**Hand-over after the customer visit: light-up chasing robot for toddlers**

The customer is a toy brand that sells only through its own web shop. They want a small floor robot for children from two years up. The child presses it and it runs off, forward and back, to be chased. Its body, head and arms should move while it drives, and it needs lights and sounds. There is no remote control.

They sell 100,000 a year at a low price, so cost matters a great deal. Their returns today are mostly toys broken in the parcel, or by a child who held a moving part.

What they need:
- At most 170 mm high, 160 mm wide and 130 mm long, moving parts included, and at most 400 g with cells.
- 0.2 to 0.3 m/s on fresh cells, on hard floors and thin play mats. It must stay upright on a 10 degree slope, whichever way it faces.
- One place to press for the chase and another for lights and sounds, each working at 5 N or less.
- Three AA cells (IEC LR6, 4.5 V), giving at least three hours of driving. The cover opens only with a tool, and its screw must not get lost.
- A full off position for shipping, and a way to show lights and sounds without driving.
- EN 71-1 and EN 62115 for children under three. Whatever a child can grip takes 90 N and a twist of 0.34 N m, and the toy survives drops from 850 mm.
- Holding the wheels, body, head or arms must not break the toy or leave it out of step.

The maker is a general toy factory. It has moulding, press and wood shops, a tool room, electronics assembly, printing and sewing. Local suppliers do castings, turned and formed metal, blow moulding, rubber, springs and standard hardware.

---

**What a toddler does to it**

Driving is the light duty. At 350 g the toy weighs 3.4 N. If a thin mat costs a tenth of that in rolling drag, a 35 mm wheel needs 0.34 N × 17.5 mm = 6 mN m. The hard cases are a 90 N push on the head, a 90 N pull on a hand, a 0.34 N m twist of torso or head, and a fall. Every moving part will also be held while the motor runs, so each needs a way to give and then come back into step.

**One motor or several**

A second motor for the gestures would turn at the same 6000 rpm and need about 62:1 to reach a lively 1.6 swings a second. That means another three-stage train, another driver and more drain on the cells. I use one 130-size motor for everything.

Three module 0.5 stages, 10:36, 10:36 and 10:35, give 45.4:1. The wheels turn at 6000 / 45.4 = 132 rpm, which is 0.24 m/s. The second pinion also drives a 48-tooth crown wheel above it, at 96 rpm. The gestures therefore cost one extra stage.

**Keeping the weight low**

Cells in the torso would raise 70 g by about 65 mm, lift the centre of mass by 13 mm and send motor current through a twisting waist. I lay them across the floor pan instead. The drive axle is 24 mm ahead of the waist axis and the idle axle 43 mm behind it. With the centre of mass over the waist axis and taken as 50 mm up, the toy tips first over its front wheels, at atan(24/50) = 26 degrees.

The idle wheels sit close together in the middle, so the rear gives little sideways support. The front wheels, 94 mm apart, do that work.

**Twist, turn and swing from two cranks**

Two 30-tooth cranks mesh 1:1, so they turn opposite ways. Each has a pin in a slotted lever about the waist axis, 28.3 mm away. A throw of 10.6 mm swings the torso asin(10.6/28.3) = 22 degrees each way, and 12 mm swings the head 25 degrees the other way.

Shafts to the shoulders would have to cross the moving waist. Instead, two fixed pins stand on the base's deck, 15.5 mm either side of the axis and 24 mm below the shoulders. A forked lever on each arm straddles its pin. Twisting the torso then raises one arm and lowers the other by asin(15.5 × sin 22° / 24) = 14 degrees.

**When a hand holds on**

- *Wheels.* The output gear is loose on the axle and held by sprung face teeth that slip at about 45 mN m, or 2.6 N at the tread. On a light toy the tyres skid first. The clutch works when a child leans on the toy and pushes.
- *Torso and head.* Twelve 45-degree ramps between crown wheel and waist crank slip at about 55 mN m. The cranks mesh behind this clutch, so they stay in time with each other.
- *Arms.* A rubber ring between arm and lever slips. Stops at 15 degrees put a forced arm right on the next stroke.
- *Motor.* The controller stops it after a second above 0.45 A. Stall is 0.9 A.

At the end of a swing the lever pushes straight at the crank's centre, and the clutch cannot help. The pin then carries 0.34 N m / 26.3 mm = 13 N. Bending at the foot of the waist pin is about 13 N × 8 mm / 6.6 mm³ = 16 MPa, which acetal bears. For the torso, two stops on the deck back this up 2 degrees past the swing.

**Two places to press**

The whole head is the start button, since a toddler hits that first. It slides 2 mm on the neck post in two guides about 33 mm apart. With a friction of 0.3 it jams only beyond 33 / (2 × 0.3) = 55 mm off the axis, and the ears are at 45 mm. A spring lifts it, and it should close its key at about 2.5 N when pressed in the middle. The same friction would raise that to 2.5 / (1 - 45/55) = 14 N at the ears, where 5 N is allowed. The post must therefore be greased at both guides before it goes into the head, with a grease that suits ABS and a toddler's toy; the build order doesn't include this yet. At a friction of 0.15 or less the head jams only beyond 33 / (2 × 0.15) = 110 mm, and the ears need 2.5 / (1 - 45/110) = 4.2 N. Four ribs in the crown meet the post's end and take a hard push: 90 N on about 7 mm² is 13 MPa.

A sideways 90 N near the top of the head, 45 mm above the torso's collar, bends the nylon post with 4050 N mm / 117 mm³ = 35 MPa.

The chest window is the second button, on a 0.7 N silicone key. Pressed at one edge it still moves the key half of its 2 mm travel, and the key closes at 0.7 mm.

**Materials and tools for 100,000 a year**

The shells are ABS, 1.9 mm thick in the main, which is tough and cheap to mould. The openings for the side panels run out at the base shell's lower rim, so its mould needs no slides. Closed windows would need one on each side.

Gears, cranks and levers alternate between acetal and nylon where they rub on each other, as like on like wears and squeaks. The window and eye rings are polycarbonate, the tyres TPE. Cell contacts are stamped from stainless spring strip, and the axles are headed from wire. Motor, speaker, switch, gear pins, screws, clips and key domes are bought.

**Cells, boards and leads**

Each cell lies between two sprung tongues, and ribs stop it before it can crush them in a fall. The door has two tabs and a captive M2.5 screw, with ribs between the cells against bowing. A three-position slider gives lights and sounds, off, and play.

The main board sits on the battery bay's roof, and its six sockets all differ. The head's leads run down the 5.6 mm bore of the neck post and the chest's through the hollow rear waist stop, so neither crosses a lever. The speaker faces 19 holes in the floor.

**Building and opening it**

The pan is built upward with contacts, speaker, switch, axles, gearbox and main board. Torso, arms and head are joined to the base shell separately. The cranks are set at home, the leads plugged in and the body lowered. Pointed crank pins find the chamfered slots, and five screws from below close the toy. Parents open only the battery door. Repairs to the drive start with those five screws, and the torso opens by four in its back.

**Check against the brief**

- Size: met. The toy is about 151 mm high, 133 wide and 117 long, against 170, 160 and 130. At full twist a hand reaches 70 mm from the centre line, so the swept width is 140 mm.
- Mass: estimated at 350 g against 400, but not shown until the pieces' masses are added up and the toy is weighed.
- Speed: met by calculation, at 0.24 m/s on fresh cells against 0.2 to 0.3.
- Floors: to be tested. Ground clearance is 4 mm, and 3 mm under the slider, so thick carpet will stop it.
- Slope: met on estimate, 26 degrees against 10.
- Press force: met on estimate at the chest, about 0.7 N. At the head it stays open until the greasing is in the build order, and should then be about 2.5 N in the middle and 4.2 N at the ears, to be tested there. That rests on the grease keeping the guides' friction at 0.15 or less: at a dry 0.3 the force passes 5 N beyond about 27 mm off the axis.
- Driving time: about 2 Ah / 0.35 A = 5.7 hours against three, to be tested.
- Cells, cover, off and display positions: met, by three AA cells, a captive door screw and a three-position slider.
- 0.34 N m twist: not shown. The crank pins hold by calculation, but the sides of the levers' slots are nearer their limit, at up to about 50 MPa. Damp nylon yields at about that, so the waist lever has to be wider than its 9.6 mm, and then tested.
- 90 N: not shown at the neck. Its 35 MPa leaves little to spare in damp nylon and ignores the sharp corner under the post's shoulder, which needs a radius and a new sum. The hand is the weak spot. A sideways pull 39 mm from the shoulder, borne over only 8 mm, puts about 440 N on the bearing wall and tries to open the torso's seam. The wall and the torso screws must be worked out for this before release. The hand is to be tested first, then the other grips, above all the pressed-on wheels.
- Drops, and the rest of EN 71-1 and EN 62115: to be tested.
- Parcel: not shown. The packing isn't in the model yet; it has to be designed, then dropped with the toy inside.
- Holding moving parts: slip torques to be tested, as they depend on friction.
- Price: not costed. Moulds, parts and assembly have to be priced at 100,000 a year, and the customer has yet to be asked for a target.

design.py (build123d, millimetres) builds the pieces and their assembly, and ends with product, the parts list, where each made piece names the folder of its shop programs. Its other words: bodies: what moves as one, the first standing still; joins: how the copies of a body hold; joints: a tree, each at 0 in the pose drawn; holds_by: the pair that keeps a setting, or hand, or load; stops: copies that meet at the end of a range; loops: pins that close a linkage; couples: gears, screws, belts and cables; followers: pushed along until they touch; rolls: how it runs on the floor; springs: their two ends; cables: drawn only; order: each copy with the way it comes from, and how far; show: about six seconds of the product at work; along: threaded on before the wire is fixed; pushed: stays until it is moved on; bends: pressed aside as the other moves; in_place: wound, tied or threaded where it sits; yearly: how many are made in a year; spec: the ratings, loads, sizes and flows of such a product; drives: what moves each axis. Part 1 of 4:

FILE: design.py
"""Robo Chase: a toddler's light-up chasing toy robot.

One motor rolls it forward and backward, twists the torso, turns the head the other way and swings the arms.
The waist axis is x = y = 0, the nose points to -y, and left and right are the robot's own (left is +x).
Shells are drawn where they stand with all joints centred; wheels, gears and small parts about their own axes.
"""

import math
from functools import cache

from build123d import *


# ---------------------------------------------------------------- mouldings and their screws
WALL, THIN = 1.9, 1.5
DRAFT, LEAST_DRAFT = 0.7, 0.56  # degrees
SHUT_OFF = 3  # degrees, where a mould's halves shut on each other
COVE, THIN_COVE = 1, 0.8  # the radius of inside corners between walls, and between thin ones
PLAY = 0.15  # a side, between mouldings
SCREW_D, PILOT_D, CLEAR_D = 2.6, 2.08, 2.9  # thread-forming screws
BOSS_D = 5.2
WELL_D = 5.5
WELL_WALL = 1.4
REGISTER = 1.2  # how far a boss enters its screw's well
LIP, LIP_PLAY = 1.2, 0.1  # at each seam the inner half of one wall stands so far into a rebate of the other
BOARD = 1.6

# ---------------------------------------------------------------- base
GROUND = 4  # height of the underside
FLOOR = 5.8  # height of the pan's floor
BASE_SEAM = 8  # between pan and shell
SILL = 11.5  # under the side panels
DECK = 57.3  # under the torso
COLLAR_PLAN = [(0, -39), (16, -37.6), (28.5, -32), (34.3, -18), (35.5, 0), (34, 14), (29, 26), (16, 34), (0, 36)]
ARCH = [(-42.6, 2), (-41.3, 15), (-38.8, 29), (-33.5, 40), (-26, 47), (-17, 50.2),
        (-7, 49.6), (2, 44.2), (11, 37.6), (19, 36), (24.4, 30), (25.8, 22), (26.4, 14), (27.4, 2)]  # y, z; both sides lean 3 degrees or more
ARCH_PLAN = [(55, -52), (80, -52), (80, 33), (30, 33), (50, 4), (55, -6)]
DISH_AT, DISH_D, DISH_DEPTH = (-15.3, 30), 29.5, 0.7
PETALS, PETAL_TURN = 6, 30  # openings in each side panel; degrees
PETAL_FROM = 2.8
PETAL_TO = 12
PETAL_WIDTH = 4.2
STRIPE_X, STRIPE_TOP, STRIPE_WIDTH = 51.7, 45, 3.2
PANEL_RIBS = [(-27, 56.8, 45.5), (-16, 55.9, 49), (-6, 55.1, 48)]  # y, outer edge, foot
PANEL_GATE_X, PANEL_GATE_Y = 63.3, -28  # on the lower edge of its flange
GATE_POCKET = (4, 0.5)  # a notch in which a gate's scar can't bear on anything
NOSE_ROWS = [(14, -62.7, 15, -60), (25.2, -60.2, 10.5, -57.6), (28.4, -57.2, 9, -55.2)]  # z; y of its middle; half width, and y there
NOSE_PITCH = 4
CHEEK_ROWS = [(29, 40.8, -50.3, 4.6), (36, 40.2, -48.3, 4), (42, 39, -44.7, 3.3), (46.5, 37.3, -40.4, 2.6), (49.6, 35.3, -33, 2)]  # z, x, front, half width
# x, y, seat, end of the pilot
SHELL_SCREWS = [(-5.5, -54, 13.5, 31.5), (47.3, -1, 40, 57), (-47.3, -1, 40, 57), (18.8, 38.6, 23, 39), (-18.8, 38.6, 23, 39)]

# ---------------------------------------------------------------- cells, speaker and switch
CELL_D = 14.3  # IEC LR6 (AA); the bay takes its largest size, 14.5 x 50.5
CELL_LENGTH = 50.3
CELL_PITCH = 14.7
CELL_Z = 13.3
BAY_Y = 11.5
BAY_HALF_LENGTH = 27.2
BAY_HALF_WIDTH = 22.2
BAY_ROOF = 20.7
DOOR_HALF_LENGTH = 29.4
DOOR_HALF_WIDTH = 22.7
DOOR_SLIDE = 2.2
DOOR_TAB_Y = 20.4
DOOR_TAB_WIDTH, DOOR_TAB = 3, 1.8
DOOR_TONGUE = 12  # half its width at the root
DOOR_RIB_TOP = 10
DOOR_SCREW_X = 34.5
DOOR_CUP_D = 8
DOOR_SEAT = 6.2
DOOR_CUP_TOP = 7.5
DOOR_SCREW = 8  # length of the captive M2.5 screw
DOOR_THREAD = 3.2  # at its tip
INSERT_D, INSERT_LENGTH, INSERT_Z = 3.5, 4, 11  # an M2.5 heat-set insert, at the size of its hole: its knurl stands 0.2 beyond
STRIP = 0.25  # thickness of the contacts
CONTACT_WIDTH = 8
CONTACT_FOOT = 6
CONTACT_SLOT, CONTACT_LIP = 0.55, 0.8  # each edge of a plate slides up behind a lip
TAIL_WIDTH = 3.6
TAIL_LENGTH = 2.6
TONGUE_WIDTH = 3
TONGUE_ROOT = 1.5
TONGUE_LENGTH = 8
TONGUE_ANGLE = 13  # degrees, against its cell
TONGUE_FREE = 9  # it is bent so many degrees further; the plate's root and legs spring with it
CONTACT_BEND = 1  # inside radius
CELL_PIP, CELL_FLOAT = 1.2, 0.4  # of the plus end; and how far a cell slides each way before a rib stops it
SPEAKER_AT = (-20.5, -40)
SPEAKER_D = 27
SPEAKER_SEAT = 6.8
SPEAKER_HEIGHT = 5
MAGNET_D = 13
CLAMP_RADIUS = 16.9
CLAMP_ANGLE = 10
PAD_D = 10  # foam, between clamp and speaker
PAD_THICKNESS = 2
PAD_SQUEEZED = 1.35
SWITCH_AT = (-38, 5.5)
SWITCH_EARS = 22  # apart
SWITCH_SEAT = 13.4
SWITCH_THROW = 2  # each way: try me, off, play
SWITCH_KNOB = 3
THUMB = 4  # the slider's square
MAIN_BOARD_AT, MAIN_BOARD_SIZE, MAIN_BOARD_HOLES = (0, 21, 29), (56, 27), [(-24, -9.5), (24, -9.5), (0, 9.8)]

# ---------------------------------------------------------------- drive
WHEEL_D = 35
RIM_D = 29
TYRE_WIDTH = 7
WHEEL_X = 43.5
TREADS = 18  # notches a side
AXLE_Y = -24
AXLE_Z = WHEEL_D / 2
AXLE_D = 3
AXLE_LENGTH = 97  # its ends bottom in the wheels
AXLE_END_D = 2.6  # knurled; the clutch's pieces pass over it
AXLE_SEAT_D = 3.2  # knurled, under the clutch hub
AXLE_COLLAR_D, AXLE_COLLAR = 4.4, 0.8
AXLE_CLIP = (2.5, 6, 0.4)  # GB 896: groove, outside, thickness
AXLE_LEAD = 0.3
END_FLOAT = 0.4  # of a wheel or crank along its bearing
IDLE_Y = 43
IDLE_WHEEL_D = 13
IDLE_WIDTH = 5
IDLE_X = 6
IDLE_AXLE_D, IDLE_MIDDLE_D = 2.5, 3.2  # the wheels are pressed up to the step between them
IDLE_AXLE_LENGTH = 30
RUNNING, PRESSED = 0.14, 0.08  # on a diameter, between a steel shaft and a moulded bore
MODULE = 0.5
PINION_TEETH = 10
WHEEL_TEETH = 36
OUTPUT_TEETH = 35
CROWN_TEETH = 48
SHIFT = 0.4  # modules, outward on pinions and inward on wheels
BACKLASH = 0.03  # modules off each flank
SPREAD = 0.1  # added to each centre distance
STAGE = MODULE * (PINION_TEETH + WHEEL_TEETH) / 2 + SPREAD
PIN_D, PIN_Z = 2, AXLE_Z + MODULE * (PINION_TEETH + OUTPUT_TEETH) / 2 + SPREAD  # both gear pins lie in the frame's rim
FIRST_Y = AXLE_Y - STAGE
MOTOR_D = 20  # a 130-size can
MOTOR_FLATS = 15
MOTOR_LENGTH = 25
MOTOR_FACE = 28.6  # x
MOTOR_SHAFT = 9.2  # beyond the face
MOTOR_NOSE_D = 6
MOTOR_TAIL_D = 10
MOTOR_Z = PIN_Z - MOTOR_D / 2
MOTOR_Y = FIRST_Y - math.sqrt(STAGE**2 - (PIN_Z - MOTOR_Z) ** 2)
OUTPUT_X = 23.5  # where each wheel's inner face lies
SECOND_X = 31.5
FIRST_X = 34.5
GEAR_WIDTH = 2.5
OUTPUT_WIDTH = 3
MOTOR_PINION_WIDTH = 3.5
THRUST_D = 3.8  # of the frame's bosses, on which the flat faces of both compound gears run
SECOND_WAIST = -3  # where the second gear's long bore is narrowest
CROSS_WALL, MOTOR_WALL, END_WALL = (20.3, 22.3), (28.7, 30.9), (38.4, 41)  # x
FRAME_PLAN = [(-41, -30.7), (1.9, -30.7), (1.9, -50.7), (29.3, -50.7), (32.2, -47),
              (39.7, -47), (41, -45.6), (41, -12.7), (20.3, -12.7), (20.3, -17.3), (-41, -17.3)]
FRAME_ROOM = [(-38.4, -29.1), (3.5, -29.1), (3.5, -49.1), (28.7, -49.1), (28.7, -31.5),
              (30.9, -31.5), (30.9, -45.4), (38.4, -45.4), (38.4, -14.3), (22.3, -14.3),
              (22.3, -33.85), (20.3, -33.85), (20.3, -18.9), (-38.4, -18.9)]
ARM_UNDERSIDE = 14  # of the frame's long arm
LID = 2  # thickness
LID_PAD_D, LID_PAD = 22, 1  # it is so much thicker under the crown wheel
LID_WEB = [(2, -18), (11, -9), (34, -7), (34, -13.5), (21, -13.5), (21, -18)]  # ties the pad to the nearest screw
HOOD_X = (31.1, 39.6)
HOOD_R = 9.8
GEAR_PINS = [(AXLE_Y, 20, 20), (FIRST_Y, 30, 10)]  # y, first x, length
CLUTCH_TEETH = 6
CLUTCH_DEPTH = 0.8
CLUTCH_D = 9
CLUTCH_HUB = 3.4  # length
CLUTCH_SPRING = 8.5  # fitted length
CLUTCH_SPRING_D = 4.8
CLUTCH_WIRE = 0.6
GEARBOX_SCREWS = [(-35, -13.8), (36, -9.2), (-1.7, -46.3)]
LID_PEGS = [(-37.1, -27.8), (-37.1, -20.2), (23.6, -15.6)]

# ---------------------------------------------------------------- linkage
CRANK_MODULE = 1
CRANK_TEETH = 30
WAIST_THROW = 10.6  # of its crank
NECK_THROW = 12
CRANK_PIN_D = 4
CRANK_SPIGOT_D, SPIGOT_TAPER = 5.2, 0.01  # at the crank's plate; of its radius, per mm
CROWN_WIDTH = (11.7, 13.7)  # from and to radius
CRANK_X = CRANK_MODULE * CRANK_TEETH / 2 + SPREAD / 2
CRANK_REACH, CRANK_BEARING = math.hypot(CRANK_X, AXLE_Y), math.degrees(math.atan2(CRANK_X, -AXLE_Y))  # from the waist axis, and off the nose
CROWN_Z, CROWN_HUB = PIN_Z + 3.4, 1.4  # underside of the crown wheel, and its thickness
CRANK_FOOT, CRANK_Z, CRANK_PLATE = 23.8, CROWN_Z + CROWN_HUB, 2.2
CRANK_TOP = CRANK_Z + CRANK_PLATE
TOWER_D, TOWER_TOP = 7.8, 39.2  # the waist crank's sleeve rises through the crown wheel, to just under the crank pin's load
CROWN_SEAT_D = 10
CAP_WALL, CAP_PLAY = 1.4, 0.3  # of the cap in which the waist crank covers it
CRANK_WASHER = (3.2, 9, 0.8)  # ISO 7093: bore, outside, thickness
CROWN_RAMPS, CROWN_RAMP_RADII, CROWN_RAMP_DEPTH = 12, (6.5, 9.5), 0.5  # the clutch of waist, neck and arms
RAMP_TURN = 180 / CROWN_RAMPS  # two of its grooves straddle the crank pin
CROWN_SPRING_D, CROWN_WIRE, CROWN_SPRING = 9.2, 0.7, PIN_Z - CRANK_FOOT
NECK_LAG = 2.5  # teeth by which the neck crank is set behind the waist crank
CRANK_HOME = 36  # degrees from +x at which the waist crank's pin stands while the toy is closed
TIMING_R, TIMING_D = 11.5, 1.8  # a hole in each crank; at home they face each other
PIN_POINT, SLOT_LEAD = 3, 1  # the cone on each crank pin, and the chamfer of its slot
SWING = math.degrees(math.asin(WAIST_THROW / CRANK_REACH))  # of the waist, each way
NECK_SWING = math.degrees(math.asin(NECK_THROW / CRANK_REACH))
NECK_HUB_Z = 36  # the clip under it stays clear of the main board's parts when the head is pressed hard
NECK_LEVER_Z = 36.8
WAIST_LEVER_Z = 42
LEVER, LEVER_WIDTH = 2.6, 9.6
NECK_STOP_R = 26  # a rib under the deck parks the neck lever
JOURNAL_D = 24
HUB_SCREW_Y = 9.2
HUB_DOWELS = [(9, 2.8), (-9, 2.2)]  # x, d: unlike, so that the lever fits one way only
WAIST_PLATE_Z = 59.9
WAIST_PLATE = 1.8  # thickness
WAIST_PLATE_D = 62
WAIST_OPENING_D = 57
WAIST_KEY = 2  # width
WAIST_STOP_Y, WAIST_STOP_D, OVERSWING = 21, 8.8, 2  # the stops meet so many degrees past the swing
WAIST_STOP_BORE = 6.2  # the chest's plug, JST SHR-04V-S, 5 x 2.8, passes down the rear stop
GUIDE_AT, GUIDE_GAP = (-10, 24, 46), 1.2  # the head's leads run between a boss and a rib under the deck, shut in by a washer
ARM_PIN_X = 15.5
ARM_PIN_D = 3.6
ARM_PIN_Z = 66.5
PRONG_D, PRONG_X = 2.4, 13.6
HORN = (8.2, 26)  # how far each prong flares, and drops from the shoulder
POST_D = 11
POST_HEAD_D = 14
POST_BORE = 5.6  # the head's plug, JST SHR-03V-S, 4 x 2.8, passes straight down it
POST_FOOT = 31
POST_FLAT = 4.5
POST_WAIST = 72  # height at which its bore is narrowest
POST_KEY = 2.4  # width
POST_SHOULDER = 103.2
POST_FLANGE = 118.2
POST_WING = 2.3  # thickness
POST_TOP = 138
NECK_CLIP = (9, 18.5, 1.1)  # DIN 6799: groove, outside, thickness
HEAD_TRAVEL = 2
HEAD_RECESS_D = 44
HEAD_GUIDE = 10  # depth of the tube in the head's top
HEAD_SPRING_D = 10
HEAD_SPRING = 13  # fitted length
HEAD_SPRING_Z = POST_TOP + HEAD_TRAVEL - HEAD_SPRING
HEAD_WIRE = 0.7

# ---------------------------------------------------------------- torso and arms
WAIST, SHOULDER_Z = 57.7, 90.5
SOCKET_D = 15.8
SOCKET_RING_D = 20.4
SOCKET_MOUTH = 30.6  # x
SOCKET_LEAN = 13  # degrees
SOCKET_LEAD = 0.7  # the chamfer of its mouth
BEARING_WALL = (21.7, 24.5)  # x
STUB_D = 10
ARM_STOP, ARM_LUG = 15, 40  # degrees that an arm can turn each way, and that each of its two stop lugs spans
LEVER_HUB_D = 14.4
WINDOW = [[(-23, 86.2), (-20.6, 77.4), (-16.4, 68.6), (-9.6, 63.2), (0, 62.2), (9.6, 63.2), (16.4, 68.6), (20.6, 77.4), (23, 86.2)],
          [(23, 86.2), (0, 87.4), (-23, 86.2)]]  # x, z
PANEL_LINE = [(0, 60.2), (7, 60.2), (14, 60.3), (19, 60.5), (23.5, 60.9), (26.5, 62.6), (27.4, 66),
              (26.8, 71), (25.8, 77), (24.7, 82.5), (23.9, 87), (23.4, 89.5), (23.3, 91)]  # x, z
FLANK_LINE = [(1.5, 72.8), (3, 72.5), (7.4, 71), (11.5, 68.4), (16, 63.7), (18.3, 60.6), (19.3, 59.2)]  # y, z
BIB, BIB_PROUD = [(0, 99.4), (11.5, 98.6), (16.6, 96.9), (19.9, 94.2), (21.7, 90.4), (22.4, 86.6)], 0.8  # over the window: x, z
BIB_LINE = [(0, 89.6), (7, 89.5), (13, 89.2), (17.5, 88.9), (20, 88.6), (21.3, 88.4)]  # x, z
BUTTON_PROUD = 1.5
BUTTON_TRAVEL = 2  # pressed on a wing, it still moves its key by half of this
BUTTON_FLANGE = 15  # half its width
BUTTON_PINS = (10, 81.5)  # x, z
BUTTON_STOPS = (9.5, 67.5)  # x, z
BUTTON_PIN_D = 2.4
KEY_Z = 75
DIFFUSER_SIZE, FACET = (22, 19), 2.6
BUTTON_BACK, CHEST_BOARD_Y, DIFFUSER_Y = -19, -20.5, -29.5
CHEST_SCREWS = [(-18.6, 65.4, -31), (18.6, 65.4, -31), (0, 92.8, -30.5)]  # x, z, end of the pilot
# x, z, seat, end of the pilot
TORSO_SCREWS = [(24.8, 66.3, -10, -26), (-24.8, 66.3, -10, -26), (10.6, 92.3, -10, -27.5), (-10.6, 92.3, -10, -27.5)]
JET_X = 12  # one on each side
JET_Y = 34
JET_Z = 65.6
JET_D = 11
JET_LENGTH = 7
JET_SEAT = 1.8  # wall under its screw
JET_PEG_X = 4
JET_PEG_D = 2.2
FIN_ROWS = [(84.5, (27.7, 17.3), (25.6, 22.3)), (74.5, (30.4, 19), (28.6, 27)), (65.5, (31, 19.4), (29.6, 23.4))]  # z; x, y of its front and rear edge
ARM_LENGTH = 39  # from the shoulder to the hand's middle
ARM_DROOP = 28  # degrees below level
HAND_X = 47.4
HAND_D = 25
HAND_WIDTH = 17
HAND_RING_D = 16.5
DIMPLE_D = 5
ELBOW = 13  # along the arm
HATCH, HATCH_Z = (2.8, 6.4), -1.6  # below the elbow: length and height; its middle
ARM_WALL, ARM_LIP, ARM_LIP_FROM = 1.9, 0.9, 4
ARM_SCREWS = [(20.5, 42.3, 51), (ARM_LENGTH, HAND_X - 3, HAND_X + 5.6)]  # along the arm, seat, end of the pilot
COLLAR_FLOOR, SHOULDER_SCREW = BEARING_WALL[1] + 2.2, 16  # the shoulder's screw also closes the arm
ARM_LEVER_X = 18.2
STUB_END = 18.1
STUB_STEP = BEARING_WALL[0] - 0.2
SPIGOT_D = 5.2
RING_BORE = 5  # the friction ring
RING_CORD = 1.5
RING_SQUEEZE = 0.2  # of the cord
KEY_D = 8  # silicone key domes
KEY_HEIGHT = 6
KEY_STROKE = 1  # from the free pill to its pads
KEY_PRELOAD = 0.3
KEY_PIPS = 9.6  # apart
KEY_PIP_D = 1.5

# ---------------------------------------------------------------- head
FACE_Y = -31.3
FACE_Z = 117
FACE_LEAN = 0.19  # back, per mm of height
FACE_RADIUS = 225  # of its bow
JAW_LEAN = 0.04  # back, per mm of depth
VISOR_SEAM, EAR_SEAM, SEAM_STEP_Y = 119, 116.3, -16
LARGE_EYE, SMALL_EYE = (-15, 15.5, 30.6, 18.8), (19.5, 10.4, 19.8, 10.6)  # across and up the face, outside, inside
FACE_WINDOW = [[(-36, -1), (36, -1)], [(36, -1), (37.8, 2.6)],
               [(37.8, 2.6), (35.5, 10), (31.8, 16.2), (27.5, 19.8), (17.8, 22.6), (7.5, 24.4), (-2.3, 25.2)],
               [(-2.3, 25.2), (-8.2, 30), (-15, 31.5), (-22.4, 29.7), (-28.2, 24.3), (-31, 16.5)],
               [(-31, 16.5), (-35.3, 9.9), (-37.8, 2.6)], [(-37.8, 2.6), (-36, -1)]]
FACE_TABS = [(-24, -1, -1), (2, -1, -1), (24, -1, -1), (9, 24.2, 1), (-15, 31.5, 1)]  # across, edge, way
FACE_RIB = 20  # how far the gussets behind them run back
MOUTH_Z, MOUTH_DEPTH = 112.3, 0.7
MOUTH_PLAN = [(0, -29.5), (4.5, -29.45), (8, -29.4), (10, -29.7), (11.3, -30.4), (12, -31.6)]  # x, y of its lower edge
PLATE_FRONT = 0.4  # behind the face
PLATE_BACK, TAB_BACK = 3.3, 3.6
EYE_GROOVE = 1.3
EYE_PEG_D = 1.8
EYE_BOARD_DEPTH = 10.5
HEAD_SCREWS = [(28, -6, 121, 136), (-28, -6, 121, 136), (19.5, 14.5, 119, 133), (-19.5, 14.5, 119, 133)]  # x, y, seat, end of the pilot
NECK_KEY_Y, NECK_BOARD_X, NECK_BOARD_Z = 15.5, 9.3, POST_FLANGE + POST_WING + KEY_HEIGHT - KEY_PRELOAD

# ---------------------------------------------------------------- pose
WAIST_POSE = -18  # degrees

SLOPE, LEAST_SLOPE = math.tan(math.radians(DRAFT)), math.tan(math.radians(LEAST_DRAFT))
SIDE = Plane((0, 0, 0), x_dir=(0, 1, 0), z_dir=(1, 0, 0))  # y and z, seen from the left
FRONT = Plane.XZ  # x and z, seen from the front
FACE = Plane((0, FACE_Y, FACE_Z), x_dir=(1, 0, 0), z_dir=(0, -1, FACE_LEAN))


# ---------------------------------------------------------------- features
def cut(*tools):
    add([*tools], mode=Mode.SUBTRACT)


def keep(tool):
    add(tool, mode=Mode.INTERSECT)


def peg(root, tip, d, draft=DRAFT):
    """A round boss, pin or hole that is d across at its tip and grows toward its root."""
    way = Vector(tip) - Vector(root)
    place = Plane(root, z_dir=way)
    if not draft:
        return Solid.make_cylinder(d / 2, way.length, place)
    return Solid.make_cone(d / 2 + way.length * math.tan(math.radians(draft)), d / 2, way.length, place)


def block(xs, ys, zs, tip=None, draft=DRAFT):
    """A box. With tip ("+Z", "-Y" ...) it is a drafted rib or pocket whose sizes hold at that end."""
    spans = [sorted(span) for span in (xs, ys, zs)]
    if tip is None:
        return Solid.make_box(*(b - a for a, b in spans), Plane([a for a, _ in spans]))
    k = "XYZ".index(tip[1])
    ends = spans[k][:: 1 if tip[0] == "+" else -1]
    (u0, u1), (v0, v1) = spans[k - 2], spans[k - 1]
    rims = []
    for w, g in zip(ends, (abs(ends[1] - ends[0]) * math.tan(math.radians(draft)), 0)):
        corners = [(w, u0 - g, v0 - g), (w, u1 + g, v0 - g), (w, u1 + g, v1 + g), (w, u0 - g, v1 + g)]
        rims.append(Wire.make_polygon([c[-k:] + c[:-k] for c in corners]))
    return Solid.make_loft(rims, ruled=True)


def about(middle, half):
    return middle - half, middle + half


ALL = about(0, 200)


def straight(corners):
    """The runs of an outline whose sides are all straight."""
    return [[a, b] for a, b in zip(corners, [*corners[1:], corners[0]])]


def symmetric(half):
    """The one smooth run of an outline that is given from one end of its middle line to the other."""
    return [half + [(-x, y) for x, y in half[-2::-1]]]


def side_to_side(half):
    """The whole of a line that is given from the middle to the left."""
    return [(-x, y) for x, y in half[:0:-1]] + half


def outline(runs, plane, height, grow=0.0):
    """A closed outline of straight or smooth runs, so high above the plane and grown so much all round."""
    corners = [Vector(p) for run in runs for p in run[:-1]]
    around = list(zip([corners[-1], *corners], corners, [*corners[1:], corners[0]]))
    hand = math.copysign(1, sum(b.cross(c).Z for _, b, c in around))
    points = []
    for a, b, c in around:
        before, after = ((q - p).normalized().cross(Vector(0, 0, hand)) for p, q in ((a, b), (b, c)))
        points.append(plane.from_local_coords(b + (before + after) * (grow / (1 + before.dot(after))) + Vector(0, 0, height)))
    points, edges = points + points[:1], []
    for run in runs:
        own, points = points[: len(run)], points[len(run) - 1 :]
        steps = [math.dist(p, q) for p, q in zip(run, run[1:])]
        knots = [sum(steps[:k]) for k in range(len(run))]
        if len(runs) == 1:
            edges.append(Edge.make_spline(own[:-1], periodic=True, parameters=knots))
        else:
            edges.append(Edge.make_line(*own) if len(own) == 2 else Edge.make_spline(own, parameters=knots))
    return Wire(edges)


def prism(runs, plane, root, tip, grow=0.0, draft=DRAFT):
    """An outline drawn from root to tip along the plane's normal; its sizes hold at the tip."""
    if not draft:
        return Solid.extrude(Face(outline(runs, plane, root, grow)), plane.z_dir * (tip - root))
    more = abs(tip - root) * math.tan(math.radians(draft))
    return Solid.make_loft([outline(runs, plane, root, grow + more), outline(runs, plane, tip, grow)], ruled=True)


def turned(profile, place=Plane.XY):
    """A body of revolution about the plane's normal, from its (radius, height) corners; a third size rounds its corner."""
    corners = [place.from_local_coords((r, 0, z)) for r, z, *_ in profile]
    face = Face(Wire.make_polygon(corners))
    for corner, (_, _, *radius) in zip(corners, profile):
        if radius:
            face = face.fillet_2d(*radius, face.vertices().sort_by_distance(corner)[:1])
    return Solid.revolve(face, 360, Axis(place.origin, place.z_dir))


def rounded_end(body, end, radius):
    """The body with the edges of its lowest (0) or highest (-1) face rounded."""
    return body.fillet(radius, body.faces().sort_by(Axis.Z)[end].edges())


def slot(place, width, length, span, draft=2):
    """A U-shaped slot that runs from the plane's origin along its x, through the span along its normal."""
    r, mouth = width / 2, width / 2 + length * math.tan(math.radians(draft))
    a, b, c, d, e = (place.from_local_coords((x, y, span[0])) for x, y in ((0, r), (-r, 0), (0, -r), (length, -mouth), (length, mouth)))
    rim = Wire([Edge.make_three_point_arc(a, b, c), Edge.make_line(c, d), Edge.make_line(d, e), Edge.make_line(e, a)])
    return Solid.extrude(Face(rim), place.z_dir * (span[1] - span[0]))


def groove(skin, points, way, width, depth):
    """The cutter of a round-bottomed line that follows a skin and runs out at its ends; the points are cast on the skin along the way."""
    hits = [skin.find_intersection_points(Axis(p, way))[0] for p in points]
    sections = []
    for k, (p, normal) in enumerate(hits):
        side = (hits[min(k + 1, len(hits) - 1)][0] - hits[max(k - 1, 0)][0]).cross(normal).normalized() * width * 0.75
        bottom = p + normal * (-depth if 0 < k < len(hits) - 1 else 0.3)
        top = bottom + normal * depth * 2.25
        sections.append(Wire([Edge.make_bezier(top - side, bottom * 2 - top, top + side), Edge.make_line(top + side, top - side)]))
    return Solid.make_loft(sections)


def well(seat, way, depth, grow=0.0):
    """The body round a sunk screw: from its mouth, so far behind the head's seat, to a register for the boss that it meets."""
    seat, way = Vector(seat), Vector(way)
    return peg(seat - way * depth, seat + way * (THIN + REGISTER), WELL_D + 2 * (WELL_WALL + grow))


def well_bore(seat, way, depth):
    seat, way = Vector(seat), Vector(way)
    mouth, floor, top = WELL_D / 2 + depth * SLOPE, THIN, THIN + REGISTER + 0.5
    profile = [(0, -depth), (mouth, -depth), (WELL_D / 2, 0), (CLEAR_D / 2, 0),
               (CLEAR_D / 2, floor), (BOSS_D / 2 + 0.1, floor), (BOSS_D / 2 + 0.25, top), (0, top)]
    return turned(profile, Plane(seat, z_dir=way))


def boss(face, way, height):
    """A screw boss that ends at the face; the screw runs along the way."""
    return peg(Vector(face) + Vector(way) * height, face, BOSS_D)


def pilot(face, way, depth):
    """Its cored hole, with a lead-in."""
    r = PILOT_D / 2
    return turned([(0, -0.2), (r + 0.55, -0.2), (r, 0.35), (r - depth * LEAST_SLOPE, depth), (0, depth)], Plane(face, z_dir=way))


def bore(d, start, end, lead=0.3, waist=None):
    """A hole along z with a lead-in at each end. A long one has draft, each way from its waist."""
    low, high = (d / 2 + (0 if waist is None else abs(z - waist) * LEAST_SLOPE) for z in (start, end))
    middle = [] if waist is None else [(d / 2, waist)]
    return turned([(0, start - 0.2), (low + lead + 0.2, start - 0.2), (low, start + lead),
                   *middle, (high, end - lead), (high + lead + 0.2, end + 0.2), (0, end + 0.2)])


UP, DOWN, AHEAD, BACK, LEFT = (0, 0, 1), (0, 0, -1), (0, -1, 0), (0, 1, 0), (1, 0, 0)


# ---------------------------------------------------------------- sculpted skins
# Each skin is a dome through a net of ribs. A rib is an arch whose two feet stand on the dome's foot plane, beyond the seam.
BASE_RIBS = [  # left half, from the middle out; each from the nose over the top to the tail
    [(0, -63.5, 0), (0, -61, 16), (0, -55.5, 29), (0, -50, 38), (0, -44.5, 43), (0, -34, 45.5),
     (0, -8, 47), (0, 22, 47.5), (0, 42, 43), (0, 49.7, 29), (0, 52.5, 15), (0, 54, 0)],
    [(13, -62.3, 0), (13, -59.8, 16), (13, -55, 29), (13, -49.8, 38.3), (13, -44.3, 43.6), (13, -34, 46.5),
     (12, -8, 48), (12, 21, 47.5), (12, 40.7, 42.7), (12, 48.6, 29), (12, 51.4, 15), (12, 52.8, 0)],
    [(26, -59.2, 0), (26, -57, 16), (26, -52.8, 29.5), (26, -48, 39.3), (25.5, -42.7, 45.5), (24.5, -33, 49),
     (23, -8, 50.3), (22, 19.5, 47), (22, 37.3, 41.5), (23, 44.5, 28.5), (23.5, 46.7, 15), (23.7, 47.8, 0)],
    [(34, -56.5, 0), (34, -54.6, 16), (34, -51, 30), (33.7, -46.4, 40), (32.5, -41.3, 46.6), (30.5, -32, 50.5),
     (29, -8, 51.5), (28.5, 18, 46.8), (28, 33.3, 40.5), (29, 40, 28), (29.5, 41.8, 15), (29.7, 42.7, 0)],
    [(40.5, -54, 0), (40.5, -52.6, 16), (40, -49.3, 30), (39.2, -44.8, 40), (37.5, -39.6, 46.8), (35.3, -30.5, 50.8),
     (33.3, -8, 51.8), (32.4, 17, 46.8), (31.5, 30, 40), (32.4, 36.4, 27.5), (32.9, 37.8, 15), (33.2, 38.6, 0)],
    [(45, -52.6, 0), (45, -51.4, 16), (44.5, -48.1, 30), (43, -43.4, 40), (41.3, -37.7, 47), (39, -28, 51.3),
     (36.5, -8, 53), (36, 15.5, 47.3), (35, 27, 39.7), (35.4, 32.5, 27.3), (35.8, 33.6, 15), (36, 34.3, 0)],
    [(48, -54.3, 0), (48, -53.4, 16), (47.8, -50.7, 31), (47.3, -45.3, 42.5), (46, -37.3, 51.5), (44.5, -25, 57.8),
     (43, -8, 59.7), (42, 11.5, 51.5), (40.5, 23.3, 40), (39.2, 28, 27), (39, 28.8, 15), (39.1, 29.4, 0)],
    [(52, -55.6, 0), (52, -55, 16), (52, -52.8, 31.5), (51.7, -46.5, 44.5), (51.2, -36.5, 54.5), (50.5, -23, 61.3),
     (49.7, -7.5, 62.5), (48.7, 8.5, 53.3), (47.5, 19.3, 39.8), (44, 23, 26), (42.8, 22.8, 15), (42.5, 23, 0)],
    [(59, -51.5, 0), (58.8, -50.8, 16), (58.2, -48.6, 31), (57.6, -42.5, 43.3), (57.2, -33.3, 52), (56.7, -21, 56.7),
     (55.8, -7.5, 57.2), (54.7, 6, 49.8), (53.7, 15.8, 39), (49.5, 16.5, 25), (47.6, 16, 14.5), (47, 16, 0)],
    [(65.3, -42.3, 0), (64.8, -41.3, 15), (63.8, -38.8, 29), (62.6, -33.5, 40), (61.5, -26, 47), (60.6, -17, 50.3),
     (59.7, -7, 50), (59, 2, 44.8), (58, 10, 37), (54, 8, 23.5), (52.3, 7.5, 13.5), (51.7, 7.5, 0)],
    [(66.6, -35.5, 0), (66.2, -34.8, 11), (65.5, -33, 21), (64.6, -29.3, 28.5), (63.6, -24.3, 33.5), (62.7, -18, 35.5),
     (61.7, -11.5, 35), (60.8, -6, 31.5), (59.8, -3, 25.5), (59.3, -3.3, 17), (59.1, -3.7, 9.5), (58.9, -4, 0)],
    [(66.5, -29, 0), (66.3, -28.7, 5), (66, -28, 10), (65.6, -26.3, 14), (65.2, -23.8, 16.5), (64.6, -20.5, 17.5),
     (64, -17.3, 17.3), (63.5, -14.6, 15.5), (63.1, -13, 12.5), (63.1, -12.6, 8.5), (63.1, -12.6, 4.5), (63.1, -12.6, 0)],
    [(66.1 - k * 0.14, -25 + k * 0.7, 0) for k in range(12)],
]
MASK_RIBS = [  # left half of the base's face; each from behind the bumper over the brow
    [(0, -25, -4), (0, -56, -3), (0, -62.3, 4), (0, -61.9, 16), (0, -57.5, 29),
     (0, -52.5, 39), (0, -48.8, 44.6), (0, -45, 46.3), (0, -38, 46.8), (0, -25, 47)],
    [(7, -25, -4), (7, -55.7, -3), (7, -62, 4), (7, -61.6, 16), (7, -57.4, 29),
     (6.7, -52.6, 39.3), (6.3, -48.8, 45.2), (6.2, -45, 47), (6, -38, 47.5), (6, -25, 47.7)],
    [(13, -25, -4), (13, -55, -3), (13, -61.2, 4), (13, -60.8, 16), (13, -57, 29.3),
     (12.6, -52.6, 40.5), (12.2, -48.3, 48.7), (12, -44, 51.4), (12, -37.5, 52), (12, -25, 52.2)],
    [(20, -25, -4), (20, -53.7, -3), (20, -59.9, 4), (20, -59.4, 16), (20, -56, 29.5),
     (19.5, -52.2, 41), (19, -47.7, 50), (18.7, -43, 53.1), (18.5, -36.5, 53.6), (18.5, -25, 53.8)],
    [(29, -25, -4), (29, -51, -3), (29, -57.3, 4), (29, -56.8, 16), (29, -53.9, 29.5),
     (28.7, -50.2, 41), (28, -45.8, 49), (27.4, -41.3, 52), (27, -35.5, 52.6), (27, -25, 52.8)],
    [(36, -25, -4), (36, -48, -3), (36, -54.3, 4), (36, -54, 16), (35.8, -51.9, 29.5),
     (35.3, -48, 40.3), (34.3, -43.7, 47), (33, -39.7, 49.8), (32, -34.5, 50.3), (32, -25, 50.5)],
    [(38.6, -25, -2), (38.6, -44, -1), (38.6, -50, 5), (38.5, -50.3, 16), (38.1, -48.6, 29),
     (37.6, -44.7, 38.7), (36.6, -40.7, 44.3), (35.3, -37.3, 46.5), (34.4, -33, 47), (34.3, -25, 47.2)],
    [(39.4, -25, 2), (39.4, -35, 3), (39.4, -39, 8), (39.2, -39.5, 16), (38.8, -38.5, 25),
     (38.4, -36.3, 31.5), (37.8, -34, 35.5), (37.3, -32, 37), (37, -29.5, 37.6), (37, -25, 38)],
    [(39.8 - k * 0.15, -25, 10 + k * 2) for k in range(10)],
]
BUMPER_RIBS = [  # left half; each from below the seam up the front and over the lip
    [(0, -36, -3), (0, -60, -3), (0, -64.6, 2), (0, -63.9, 8), (0, -63.2, 13), (0, -62.2, 15.2), (0, -59, 16.3), (0, -36, 17)],
    [(10, -36, -3), (10, -59.5, -3), (10, -64, 2), (10, -63.3, 8), (10, -62.6, 13.3), (9.8, -61.6, 15.6), (9.5, -58.4, 16.7), (9, -36, 17.5)],
    [(21, -36, -3), (21, -57, -3), (21, -61.8, 2), (21, -61.1, 8.5), (21, -60.2, 14.8), (20.4, -59.2, 17.2), (20, -56, 18.3), (19, -36, 19)],
    [(30, -36, -3), (30, -54.5, -3), (30, -59.2, 2), (30, -58.4, 10), (30, -57.2, 18.3), (28.8, -56.4, 20.5), (28, -53.3, 21.5), (27, -36, 22)],
    [(35.5, -36, -3), (35.5, -52.5, -3), (35.5, -57, 2), (35.5, -56, 13), (35.5, -54.4, 23.8), (33.6, -54, 25.3), (32.6, -51, 26), (32, -36, 26.5)],
    [(39, -36, -3), (39, -51, -3), (39, -55.6, 2), (39, -54.4, 15), (38.7, -51.9, 28), (37, -51.3, 30.2), (36, -48.3, 31), (35.5, -36, 31.5)],
    [(43, -36, -3), (43, -49.5, -3), (43, -54.1, 2), (43, -52.9, 15.5), (43, -50.3, 29), (42.7, -49.1, 31.4), (42.5, -46, 32.3), (42, -36, 33)],
    [(49, -36, -3), (49, -46, -3), (49, -51, 2), (49, -50, 15.5), (49, -47.6, 29), (49, -46.4, 31.4), (49, -43.5, 32.3), (49, -36, 33)],
    [(53, -36, z) for z in (-1, 1, 5, 15, 24, 27, 29, 31)],
]


def face_y(x, z):
    """The head's face leans back and is bowed across."""
    return FACE_Y + (z - FACE_Z) * FACE_LEAN + x * x / (2 * FACE_RADIUS)


def on_face(arch, behind=0.0):
    return [(x, face_y(x, z) + behind, z) for x, z in arch]


def on_jaw(arch, behind=0.0):
    return [(x, face_y(x, FACE_Z) + (FACE_Z - z) * JAW_LEAN + behind, z) for x, z in arch]


def across(y, half):
    """A symmetric arch in the plane y, from its left foot to its crown given as (x, z)."""
    return [(-x, y, z) for x, z in half] + [(x, y, z) for x, z in half[-2::-1]]


def level(z, half):
    """A symmetric arch in the plane z, from its left foot to its crown given as (x, y)."""
    return [(-x, y, z) for x, y in half] + [(x, y, z) for x, y in half[-2::-1]]


HEAD_TOP_RIBS = [  # from the face to the back of the head; each from the right ear over the brow to the left
    on_face([(x, 110) for x in range(-14, 15, 2)]),
    on_face([(-27, 110), (-26.5, 116), (-25, 121), (-22.5, 126), (-19.5, 130), (-15, 133.5), (-9.5, 135),
             (-4.5, 134), (0, 132.5), (5.5, 131.5), (12, 130.5), (19, 128), (24, 122), (26.5, 116), (27, 110)]),
    on_face([(-38.3, 110), (-38, 118.5), (-35.8, 125.5), (-31.4, 132), (-27.8, 139.5), (-22, 145.3), (-15, 147.6),
             (-7.7, 145.8), (-1, 142.4), (8, 141.4), (18, 140), (27.8, 136.8), (35, 127.5), (37.8, 118.5), (38.2, 110)]),
    on_face([(-40.8, 110), (-40.5, 118.5), (-38.2, 126.5), (-33.6, 133.5), (-30, 141), (-23.3, 147.7), (-15, 150.2),
             (-6.8, 148.3), (0, 144.8), (8, 143.9), (18.5, 142.5), (29.3, 139), (37.3, 128.5), (40.3, 118.5), (40.7, 110)], 0.4),
    on_face([(-42, 110), (-41.7, 118.5), (-39.3, 127), (-34.7, 134.3), (-31, 141.6), (-24, 148.7), (-15, 151.4),
             (-6.3, 149.4), (0.6, 145.9), (8, 145), (18.7, 143.6), (30, 140), (38.4, 129), (41.5, 118.5), (41.9, 110)], 2.6),
    [(-41.9, -18.5, 110), (-41.6, -18.5, 118.5), (-39.4, -18.3, 127), (-35.3, -17.5, 134.7), (-31, -16.5, 141.5), (-24, -16, 148.2),
     (-15, -16, 150.7), (-6.3, -16, 148.8), (0.6, -16, 146), (8, -16, 145.3), (18.7, -16, 143.8),
     (30, -16.5, 140.2), (38.4, -18, 129.2), (41.5, -18.5, 118.5), (41.9, -18.5, 110)],
    [(-41.1, -15.3, 110), (-40.8, -15.3, 118.5), (-38.8, -15, 127), (-35, -13.7, 134.5), (-30.3, -12, 140.7), (-23.5, -11, 146.3), (-15, -11, 148.8),
     (-6.5, -11, 147.3), (0.6, -11, 145.7), (8, -11, 145.2), (18.7, -11, 143.6),
     (29.8, -12, 140), (37.8, -14.7, 129.2), (40.8, -15.3, 118.5), (41.1, -15.3, 110)],
    [(-44.4, -10.5, 110), (-44, -10.5, 118), (-41.6, -10.3, 126.5), (-37, -9, 134), (-31, -7.5, 139.5), (-23, -6, 143.5), (-15, -6, 145.8),
     (-7, -6, 145.6), (0, -6, 145.2), (8, -6, 144.7), (18.7, -6, 143), (30.5, -7.5, 139.4), (40.3, -10, 129), (44, -10.5, 118), (44.4, -10.5, 110)],
    across(-2, [(45, 110), (44.5, 117.5), (41.3, 126.3), (35.5, 133.5), (27.5, 138.8), (18.5, 142), (9, 143.6), (0, 144)]),
    across(7, [(39.8, 110), (39.3, 117.5), (36.5, 126), (31.3, 133), (24, 138), (16, 140.7), (8, 142), (0, 142.4)]),
    across(14, [(34, 110), (33.5, 117.5), (31.3, 125.5), (27, 131.7), (21, 136), (14, 138.4), (7, 139.5), (0, 139.8)]),
    across(22, [(26.4, 110), (26, 116.5), (24.3, 123), (21, 128), (16, 131.6), (11, 133.4), (5.5, 134.3), (0, 134.5)]),
    across(27, [(16.4, 110), (16, 114.5), (15, 118.5), (13, 121.7), (10, 124), (7, 125.3), (3.5, 125.8), (0, 126)]),
    across(28.5, [(7 - x, 110) for x in range(8)]),
]

HEAD_BOTTOM_RIBS = [
    on_jaw([(x, 125) for x in range(-14, 15, 2)]),
    *(on_jaw([(-x, z) for x, z in half] + half[-2::-1], behind) for behind, half in [
        (0, [(28, 125), (27.8, 122), (27, 119.5), (24.5, 118.3), (19, 118), (13, 118), (6.5, 118), (0, 118)]),
        (0, [(38.4, 125), (38.2, 119), (37.7, 115.5), (35, 114), (28, 113.8), (19, 113.7), (9.5, 113.6), (0, 113.6)]),
        (0.4, [(40.7, 125), (40.4, 118.5), (40, 113.5), (36, 111.3), (28.5, 111), (19, 110.9), (9.5, 110.8), (0, 110.8)]),
        (2.8, [(41.9, 125), (41.6, 118.5), (41, 112.6), (36.7, 107.7), (29, 106.3), (19, 105.6), (9.5, 105.2), (0, 105.1)]),
        (6, [(42, 125), (41.7, 118.5), (41.1, 112.3), (36.9, 106.2), (29, 104), (19, 103), (9.5, 102.6), (0, 102.5)])]),
    across(-18.5, [(41.8, 125), (41.5, 118.5), (40.8, 112.3), (36.7, 106.2), (29, 103.9), (19, 102.9), (9.5, 102.5), (0, 102.4)]),
    across(-15.3, [(41.1, 125), (40.8, 118.5), (39.9, 112.5), (35.8, 106.7), (28.5, 104.1), (19, 103), (9.5, 102.6), (0, 102.5)]),
    across(-10.5, [(44.4, 125), (44.1, 118), (42.2, 112.8), (36.2, 108.2), (28.2, 104.8), (19, 103.2), (9.5, 102.7), (0, 102.6)]),
    across(-2, [(45, 125), (44.7, 118), (42.3, 113), (35.8, 108.8), (28, 105.4), (19, 103.4), (9.5, 102.9), (0, 102.8)]),
    across(7, [(39.8, 125), (39.5, 118), (37.6, 113), (32.8, 109), (25.7, 105.9), (17.5, 104), (9, 103.4), (0, 103.3)]),
    across(14, [(33.9, 125), (33.6, 118), (32.6, 112.8), (29, 108.7), (23, 106.2), (15.5, 105), (8, 104.4), (0, 104.3)]),
    across(22, [(26.4, 125), (26.1, 119), (25.4, 114), (22.5, 110.5), (18, 108.6), (12, 107.6), (6, 107.1), (0, 107)]),
    across(27.3, [(16.2, 125), (16, 121), (15.3, 117.5), (13.5, 115), (10.5, 113.7), (7, 113), (3.5, 112.7), (0, 112.6)]),
    across(28.7, [(7 - x, 125) for x in range(8)]),
]
TORSO_FRONT_RIBS = [  # from below the waist to the neck
    level(24, [(21 - 3 * k, 5) for k in range(8)]),
    level(34, [(36, 5), (35.5, -2), (34, -10), (30.5, -18.5), (24.5, -25), (17, -28.5), (8.5, -30), (0, -30.5)]),
    level(47, [(39.2, 5), (38.8, -3), (37.5, -13), (33.8, -24), (27.2, -32.5), (18.5, -36.8), (9, -38.3), (0, -38.6)]),
    level(58, [(37.9, 5), (37.5, -3), (36.2, -13), (32.6, -24), (26.3, -32.2), (18, -36.5), (9, -38.2), (0, -38.6)]),
    level(68, [(35.9, 5), (35.5, -3), (34, -12.5), (30.3, -22), (24.3, -29.5), (17, -34.5), (8.7, -37.4), (0, -38.2)]),
    level(78, [(33.3, 5), (32.9, -3), (31, -11.5), (27, -19.5), (22, -26.3), (16, -32.3), (8.5, -36.4), (0, -37.7)]),
    level(86, [(30.3, 5), (29.9, -3), (27.7, -10.3), (24.5, -16.8), (21.3, -23.3), (15.5, -30.3), (8.3, -35.2), (0, -36.7)]),
    level(92, [(26.8, 5), (26.4, -3), (24.3, -9.3), (21.8, -15), (19.7, -21.3), (14.7, -28), (8, -32.8), (0, -34.3)]),
    level(97, [(23.2, 5), (22.8, -2.5), (21, -8.3), (18.8, -13), (16.5, -18), (12.7, -23.3), (7, -27.3), (0, -28.5)]),
    level(100, [(21, 5), (20.7, -2), (19.2, -6.8), (16.8, -10.7), (13.7, -14), (10, -16.7), (5.3, -18.5), (0, -19)]),
    level(102.2, [(19, 5), (18.7, -1), (17.5, -5), (15.2, -8.2), (12, -10.7), (8.5, -12.4), (4.5, -13.4), (0, -13.7)]),
    level(102.9, [(13, 5), (12.8, 1.5), (12, -1.5), (10.3, -3.8), (8, -5.5), (5.5, -6.6), (3, -7.2), (0, -7.4)]),
    level(103.2, [(7 - x, 5) for x in range(8)]),
]
TORSO_BACK_RIBS = [
    level(24, [(21 - 3 * k, -5) for k in range(8)]),
    level(34, [(36, -5), (35.5, 2), (33.5, 10), (30, 18), (24.5, 24), (17, 27.5), (8.5, 29), (0, 29.5)]),
    level(47, [(39.2, -5), (38.8, 3), (36.5, 12.5), (32.6, 22.5), (26.6, 30.5), (18.3, 35), (9, 37), (0, 37.4)]),
    level(58, [(37.9, -5), (37.5, 3), (35.3, 12.5), (31.4, 22), (25.7, 29.3), (17.7, 33.6), (9, 35.4), (0, 35.8)]),
    level(68, [(35.9, -5), (35.5, 3), (33, 11), (28.8, 18.5), (23.3, 24.7), (16.3, 28.8), (8.3, 30.8), (0, 31.3)]),
    level(78, [(33.3, -5), (32.9, 3), (30.3, 10), (26.3, 16.3), (21.3, 21.5), (15, 25.2), (7.7, 27), (0, 27.5)]),
    level(86, [(30.3, -5), (29.9, 3), (27.5, 9.2), (23.8, 14.5), (19.3, 18.8), (13.7, 22), (7, 23.6), (0, 24)]),
    level(92, [(26.8, -5), (26.4, 3), (24.3, 8.4), (21.2, 13), (17.3, 16.6), (12.3, 19.2), (6.4, 20.6), (0, 21)]),
    level(97, [(23.2, -5), (22.8, 2.5), (21.2, 7.3), (18.5, 11.2), (15, 14.3), (10.7, 16.4), (5.6, 17.6), (0, 18)]),
    level(100, [(21, -5), (20.7, 2), (19.2, 6.3), (16.8, 9.8), (13.5, 12.5), (9.6, 14.4), (5, 15.5), (0, 15.8)]),
    level(102.2, [(19, -5), (18.7, 1), (17.5, 5), (15.2, 8), (12, 10.3), (8.5, 11.8), (4.5, 12.7), (0, 13)]),
    level(102.9, [(13, -5), (12.8, -1.5), (12, 1.5), (10.3, 3.8), (8, 5.5), (5.5, 6.6), (3, 7.2), (0, 7.4)]),
    level(103.2, [(7 - x, -5) for x in range(8)]),
]
PACK_RIBS = [
    [(0, 6, 101.6), (0, 17, 101), (0, 27, 98), (0, 34.5, 90.5), (0, 39.8, 80),
     (0, 42, 73), (0, 39.8, 69), (0, 33, 64.3), (0, 21, 62.8), (0, 6, 62.3)],
    [(9, 6, 101.2), (9, 16.5, 100.5), (9, 26, 97.5), (10, 33.6, 90), (11, 39, 80),
     (11.5, 41.2, 73), (11.5, 39, 69), (12, 32.5, 64.3), (12, 21, 62.8), (12, 6, 62.3)],
    [(17, 6, 99.3), (16.7, 15.5, 98.6), (16.3, 24, 95.7), (17, 31.3, 89), (18.3, 36.8, 79.5),
     (19, 39, 73), (19.5, 36.8, 69.3), (21, 30.8, 64.7), (22.5, 21, 63.2), (23, 6, 62.7)],
    [(22.5, 6, 94), (22, 13.5, 93.3), (21.7, 20, 91), (22, 25.7, 86), (23, 30.3, 79),
     (23.7, 32, 74), (24.3, 30.5, 70.7), (25.7, 26.3, 67), (27.3, 18.5, 65.5), (28, 6, 65)],
    [(26.5, 6, 86), (26, 10, 85.5), (25.8, 13.7, 84.3), (26, 17, 81.7), (26.5, 19.5, 78),
     (27, 20.3, 75), (27.5, 19.5, 73), (28.2, 17, 71), (29, 12.5, 70), (29.4, 6, 69.6)],
    [(28 + k / 8, 6, 81 - k * 0.8) for k in range(10)],
]
# Sections of the left arm, square to its chord from the shoulder to the hand: along, x and z of the middle, half width, half height
ARM_ROWS = [(-7.6, 32, 0, 1.4, 2), (-6.2, 32.3, 0, 3.6, 4.9), (-3.5, 33.1, 0, 5.8, 7.1), (0, 34.8, 0, 7.5, 7.9), (8, 40.4, -0.3, 8.1, 8),
            (16, 44.7, -0.6, 7.3, 8), (24, 46.9, -0.8, 6.5, 8), (30, HAND_X, -0.7, 6.1, 7.9), (37, HAND_X, -0.5, 5, 6.5)]


def fair(rows):
    """Fills each row of a net in along a smooth curve that keeps close to its points, and turns the net."""
    filled = []
    for row in rows:
        row = [row[0], *(b + (b * 2 - a - c) / 6 for a, b, c in zip(row, row[1:], row[2:])), row[-1]]
        for _ in range(2):
            row = [row[0], *(p for a, b, c in zip(row, row[1:], row[2:]) for p in ((a + b) / 2, (a + b * 6 + c) / 8)),
                   (row[-2] + row[-1]) / 2, row[-1]]
        filled.append(row)
    return list(zip(*filled))


def dome(ribs, wall=0.0, foot="Z", ease=3):
    """The solid under a net of ribs; with wall, the room that lies so far inside it, its corners eased over so many points."""
    net = fair(fair([[Vector(p) for p in rib] for rib in ribs]))
    up = Vector(*(float(foot == name) for name in "XYZ"))
    floor, rows, columns = net[0][0].dot(up), len(net), len(net[0])

    def normal(i, j):
        i, j = min(max(i, ease), rows - ease - 1), min(max(j, 3), columns - 4)
        return (net[i + ease][j] - net[i - ease][j]).cross(net[i][j + 3] - net[i][j - 3]).normalized()

    inward = -math.copysign(wall, normal(rows // 2, columns // 2).dot(up) * (net[rows // 2][columns // 2].dot(up) - floor))
    net = [[p + normal(i, j) * inward for j, p in enumerate(row)] for i, row in enumerate(net)] if wall else net
    net = [[p + up * (floor - p.dot(up)) if i in (0, rows - 1) or j in (0, columns - 1) else p for j, p in enumerate(row)]
           for i, row in enumerate(net)]
    skin = Face.make_surface_from_array_of_points(net, tol=0.05, min_deg=3, max_deg=3)
    return Solid(Shell([skin, Face(skin.outer_wire())])).fix()


def both_sides(ribs):
    return [[(-x, y, z) for x, y, z in rib] for rib in ribs[:0:-1]] + ribs


@cache
def base_skin(wall=0.0):
    return dome(both_sides(BASE_RIBS), wall)


@cache
def mask_skin(wall=0.0):
    return dome(both_sides(MASK_RIBS), wall, "Y") & block(ALL, ALL, (BASE_SEAM + 4 - wall, 99))


@cache
def head_skin(upper, wall=0.0):
    return dome(HEAD_TOP_RIBS if upper else HEAD_BOTTOM_RIBS, wall, ease=5)


@cache
def torso_skin(front, wall=0.0):
    return dome(TORSO_FRONT_RIBS if front else TORSO_BACK_RIBS, wall, "Y")


@cache
def pack_skin(wall=0.0):
    return dome(both_sides(PACK_RIBS), wall, "Y")
# ---------------------------------------------------------------- base shell and side panels
def arch(side, grow=0.0, bottom=0.0):
    """The opening for a side panel; it runs out at the rim, so the shell needs no slide."""
    runs = [ARCH, [ARCH[-1], ARCH[0]]]
    opening = prism(runs, SIDE, 25, 68, grow, draft=DRAFT if grow else 0) & prism(straight(ARCH_PLAN),
        Plane.XY, bottom, 60, 3 if grow else 0, draft=0)
    return opening if side > 0 else opening.mirror(Plane.YZ)


def collar(wall=0.0):
    return prism(symmetric(COLLAR_PLAN), Plane.XY, 36 - wall, DECK - wall, -wall, draft=2.5)


def nose():
    """The snout between the base's eyes."""
    rims = [Wire([Edge.make_three_point_arc((-half, side, z), (0, front, z), (half, side, z)), Edge.make_line((half, side, z), (-half, side, z))])
            for z, front, half, side in NOSE_ROWS]
    return Solid.make_loft(rims, ruled=True)


def cheek(side):
    """It runs on from the bumper's end, up beside the face."""
    return Solid.make_loft([Wire.make_ellipse(half, 4.2, Plane((side * x, front + 4.2, z))) for z, x, front, half in CHEEK_ROWS])


def panel_rib(side, y, x, foot):
    """Its bevelled foot finds the panel's flange as the shell is lowered.."""
    bevel = [(side * (x - 1.8), foot - 0.2), (side * (x + 1), foot - 0.2), (side * (x + 1), foot + 3)]
    return block((side * (x - 5), side * x), about(y, 0.55), (foot, 62), "-Z") - prism(straight(bevel), FRONT, *about(-y, 2), draft=0)
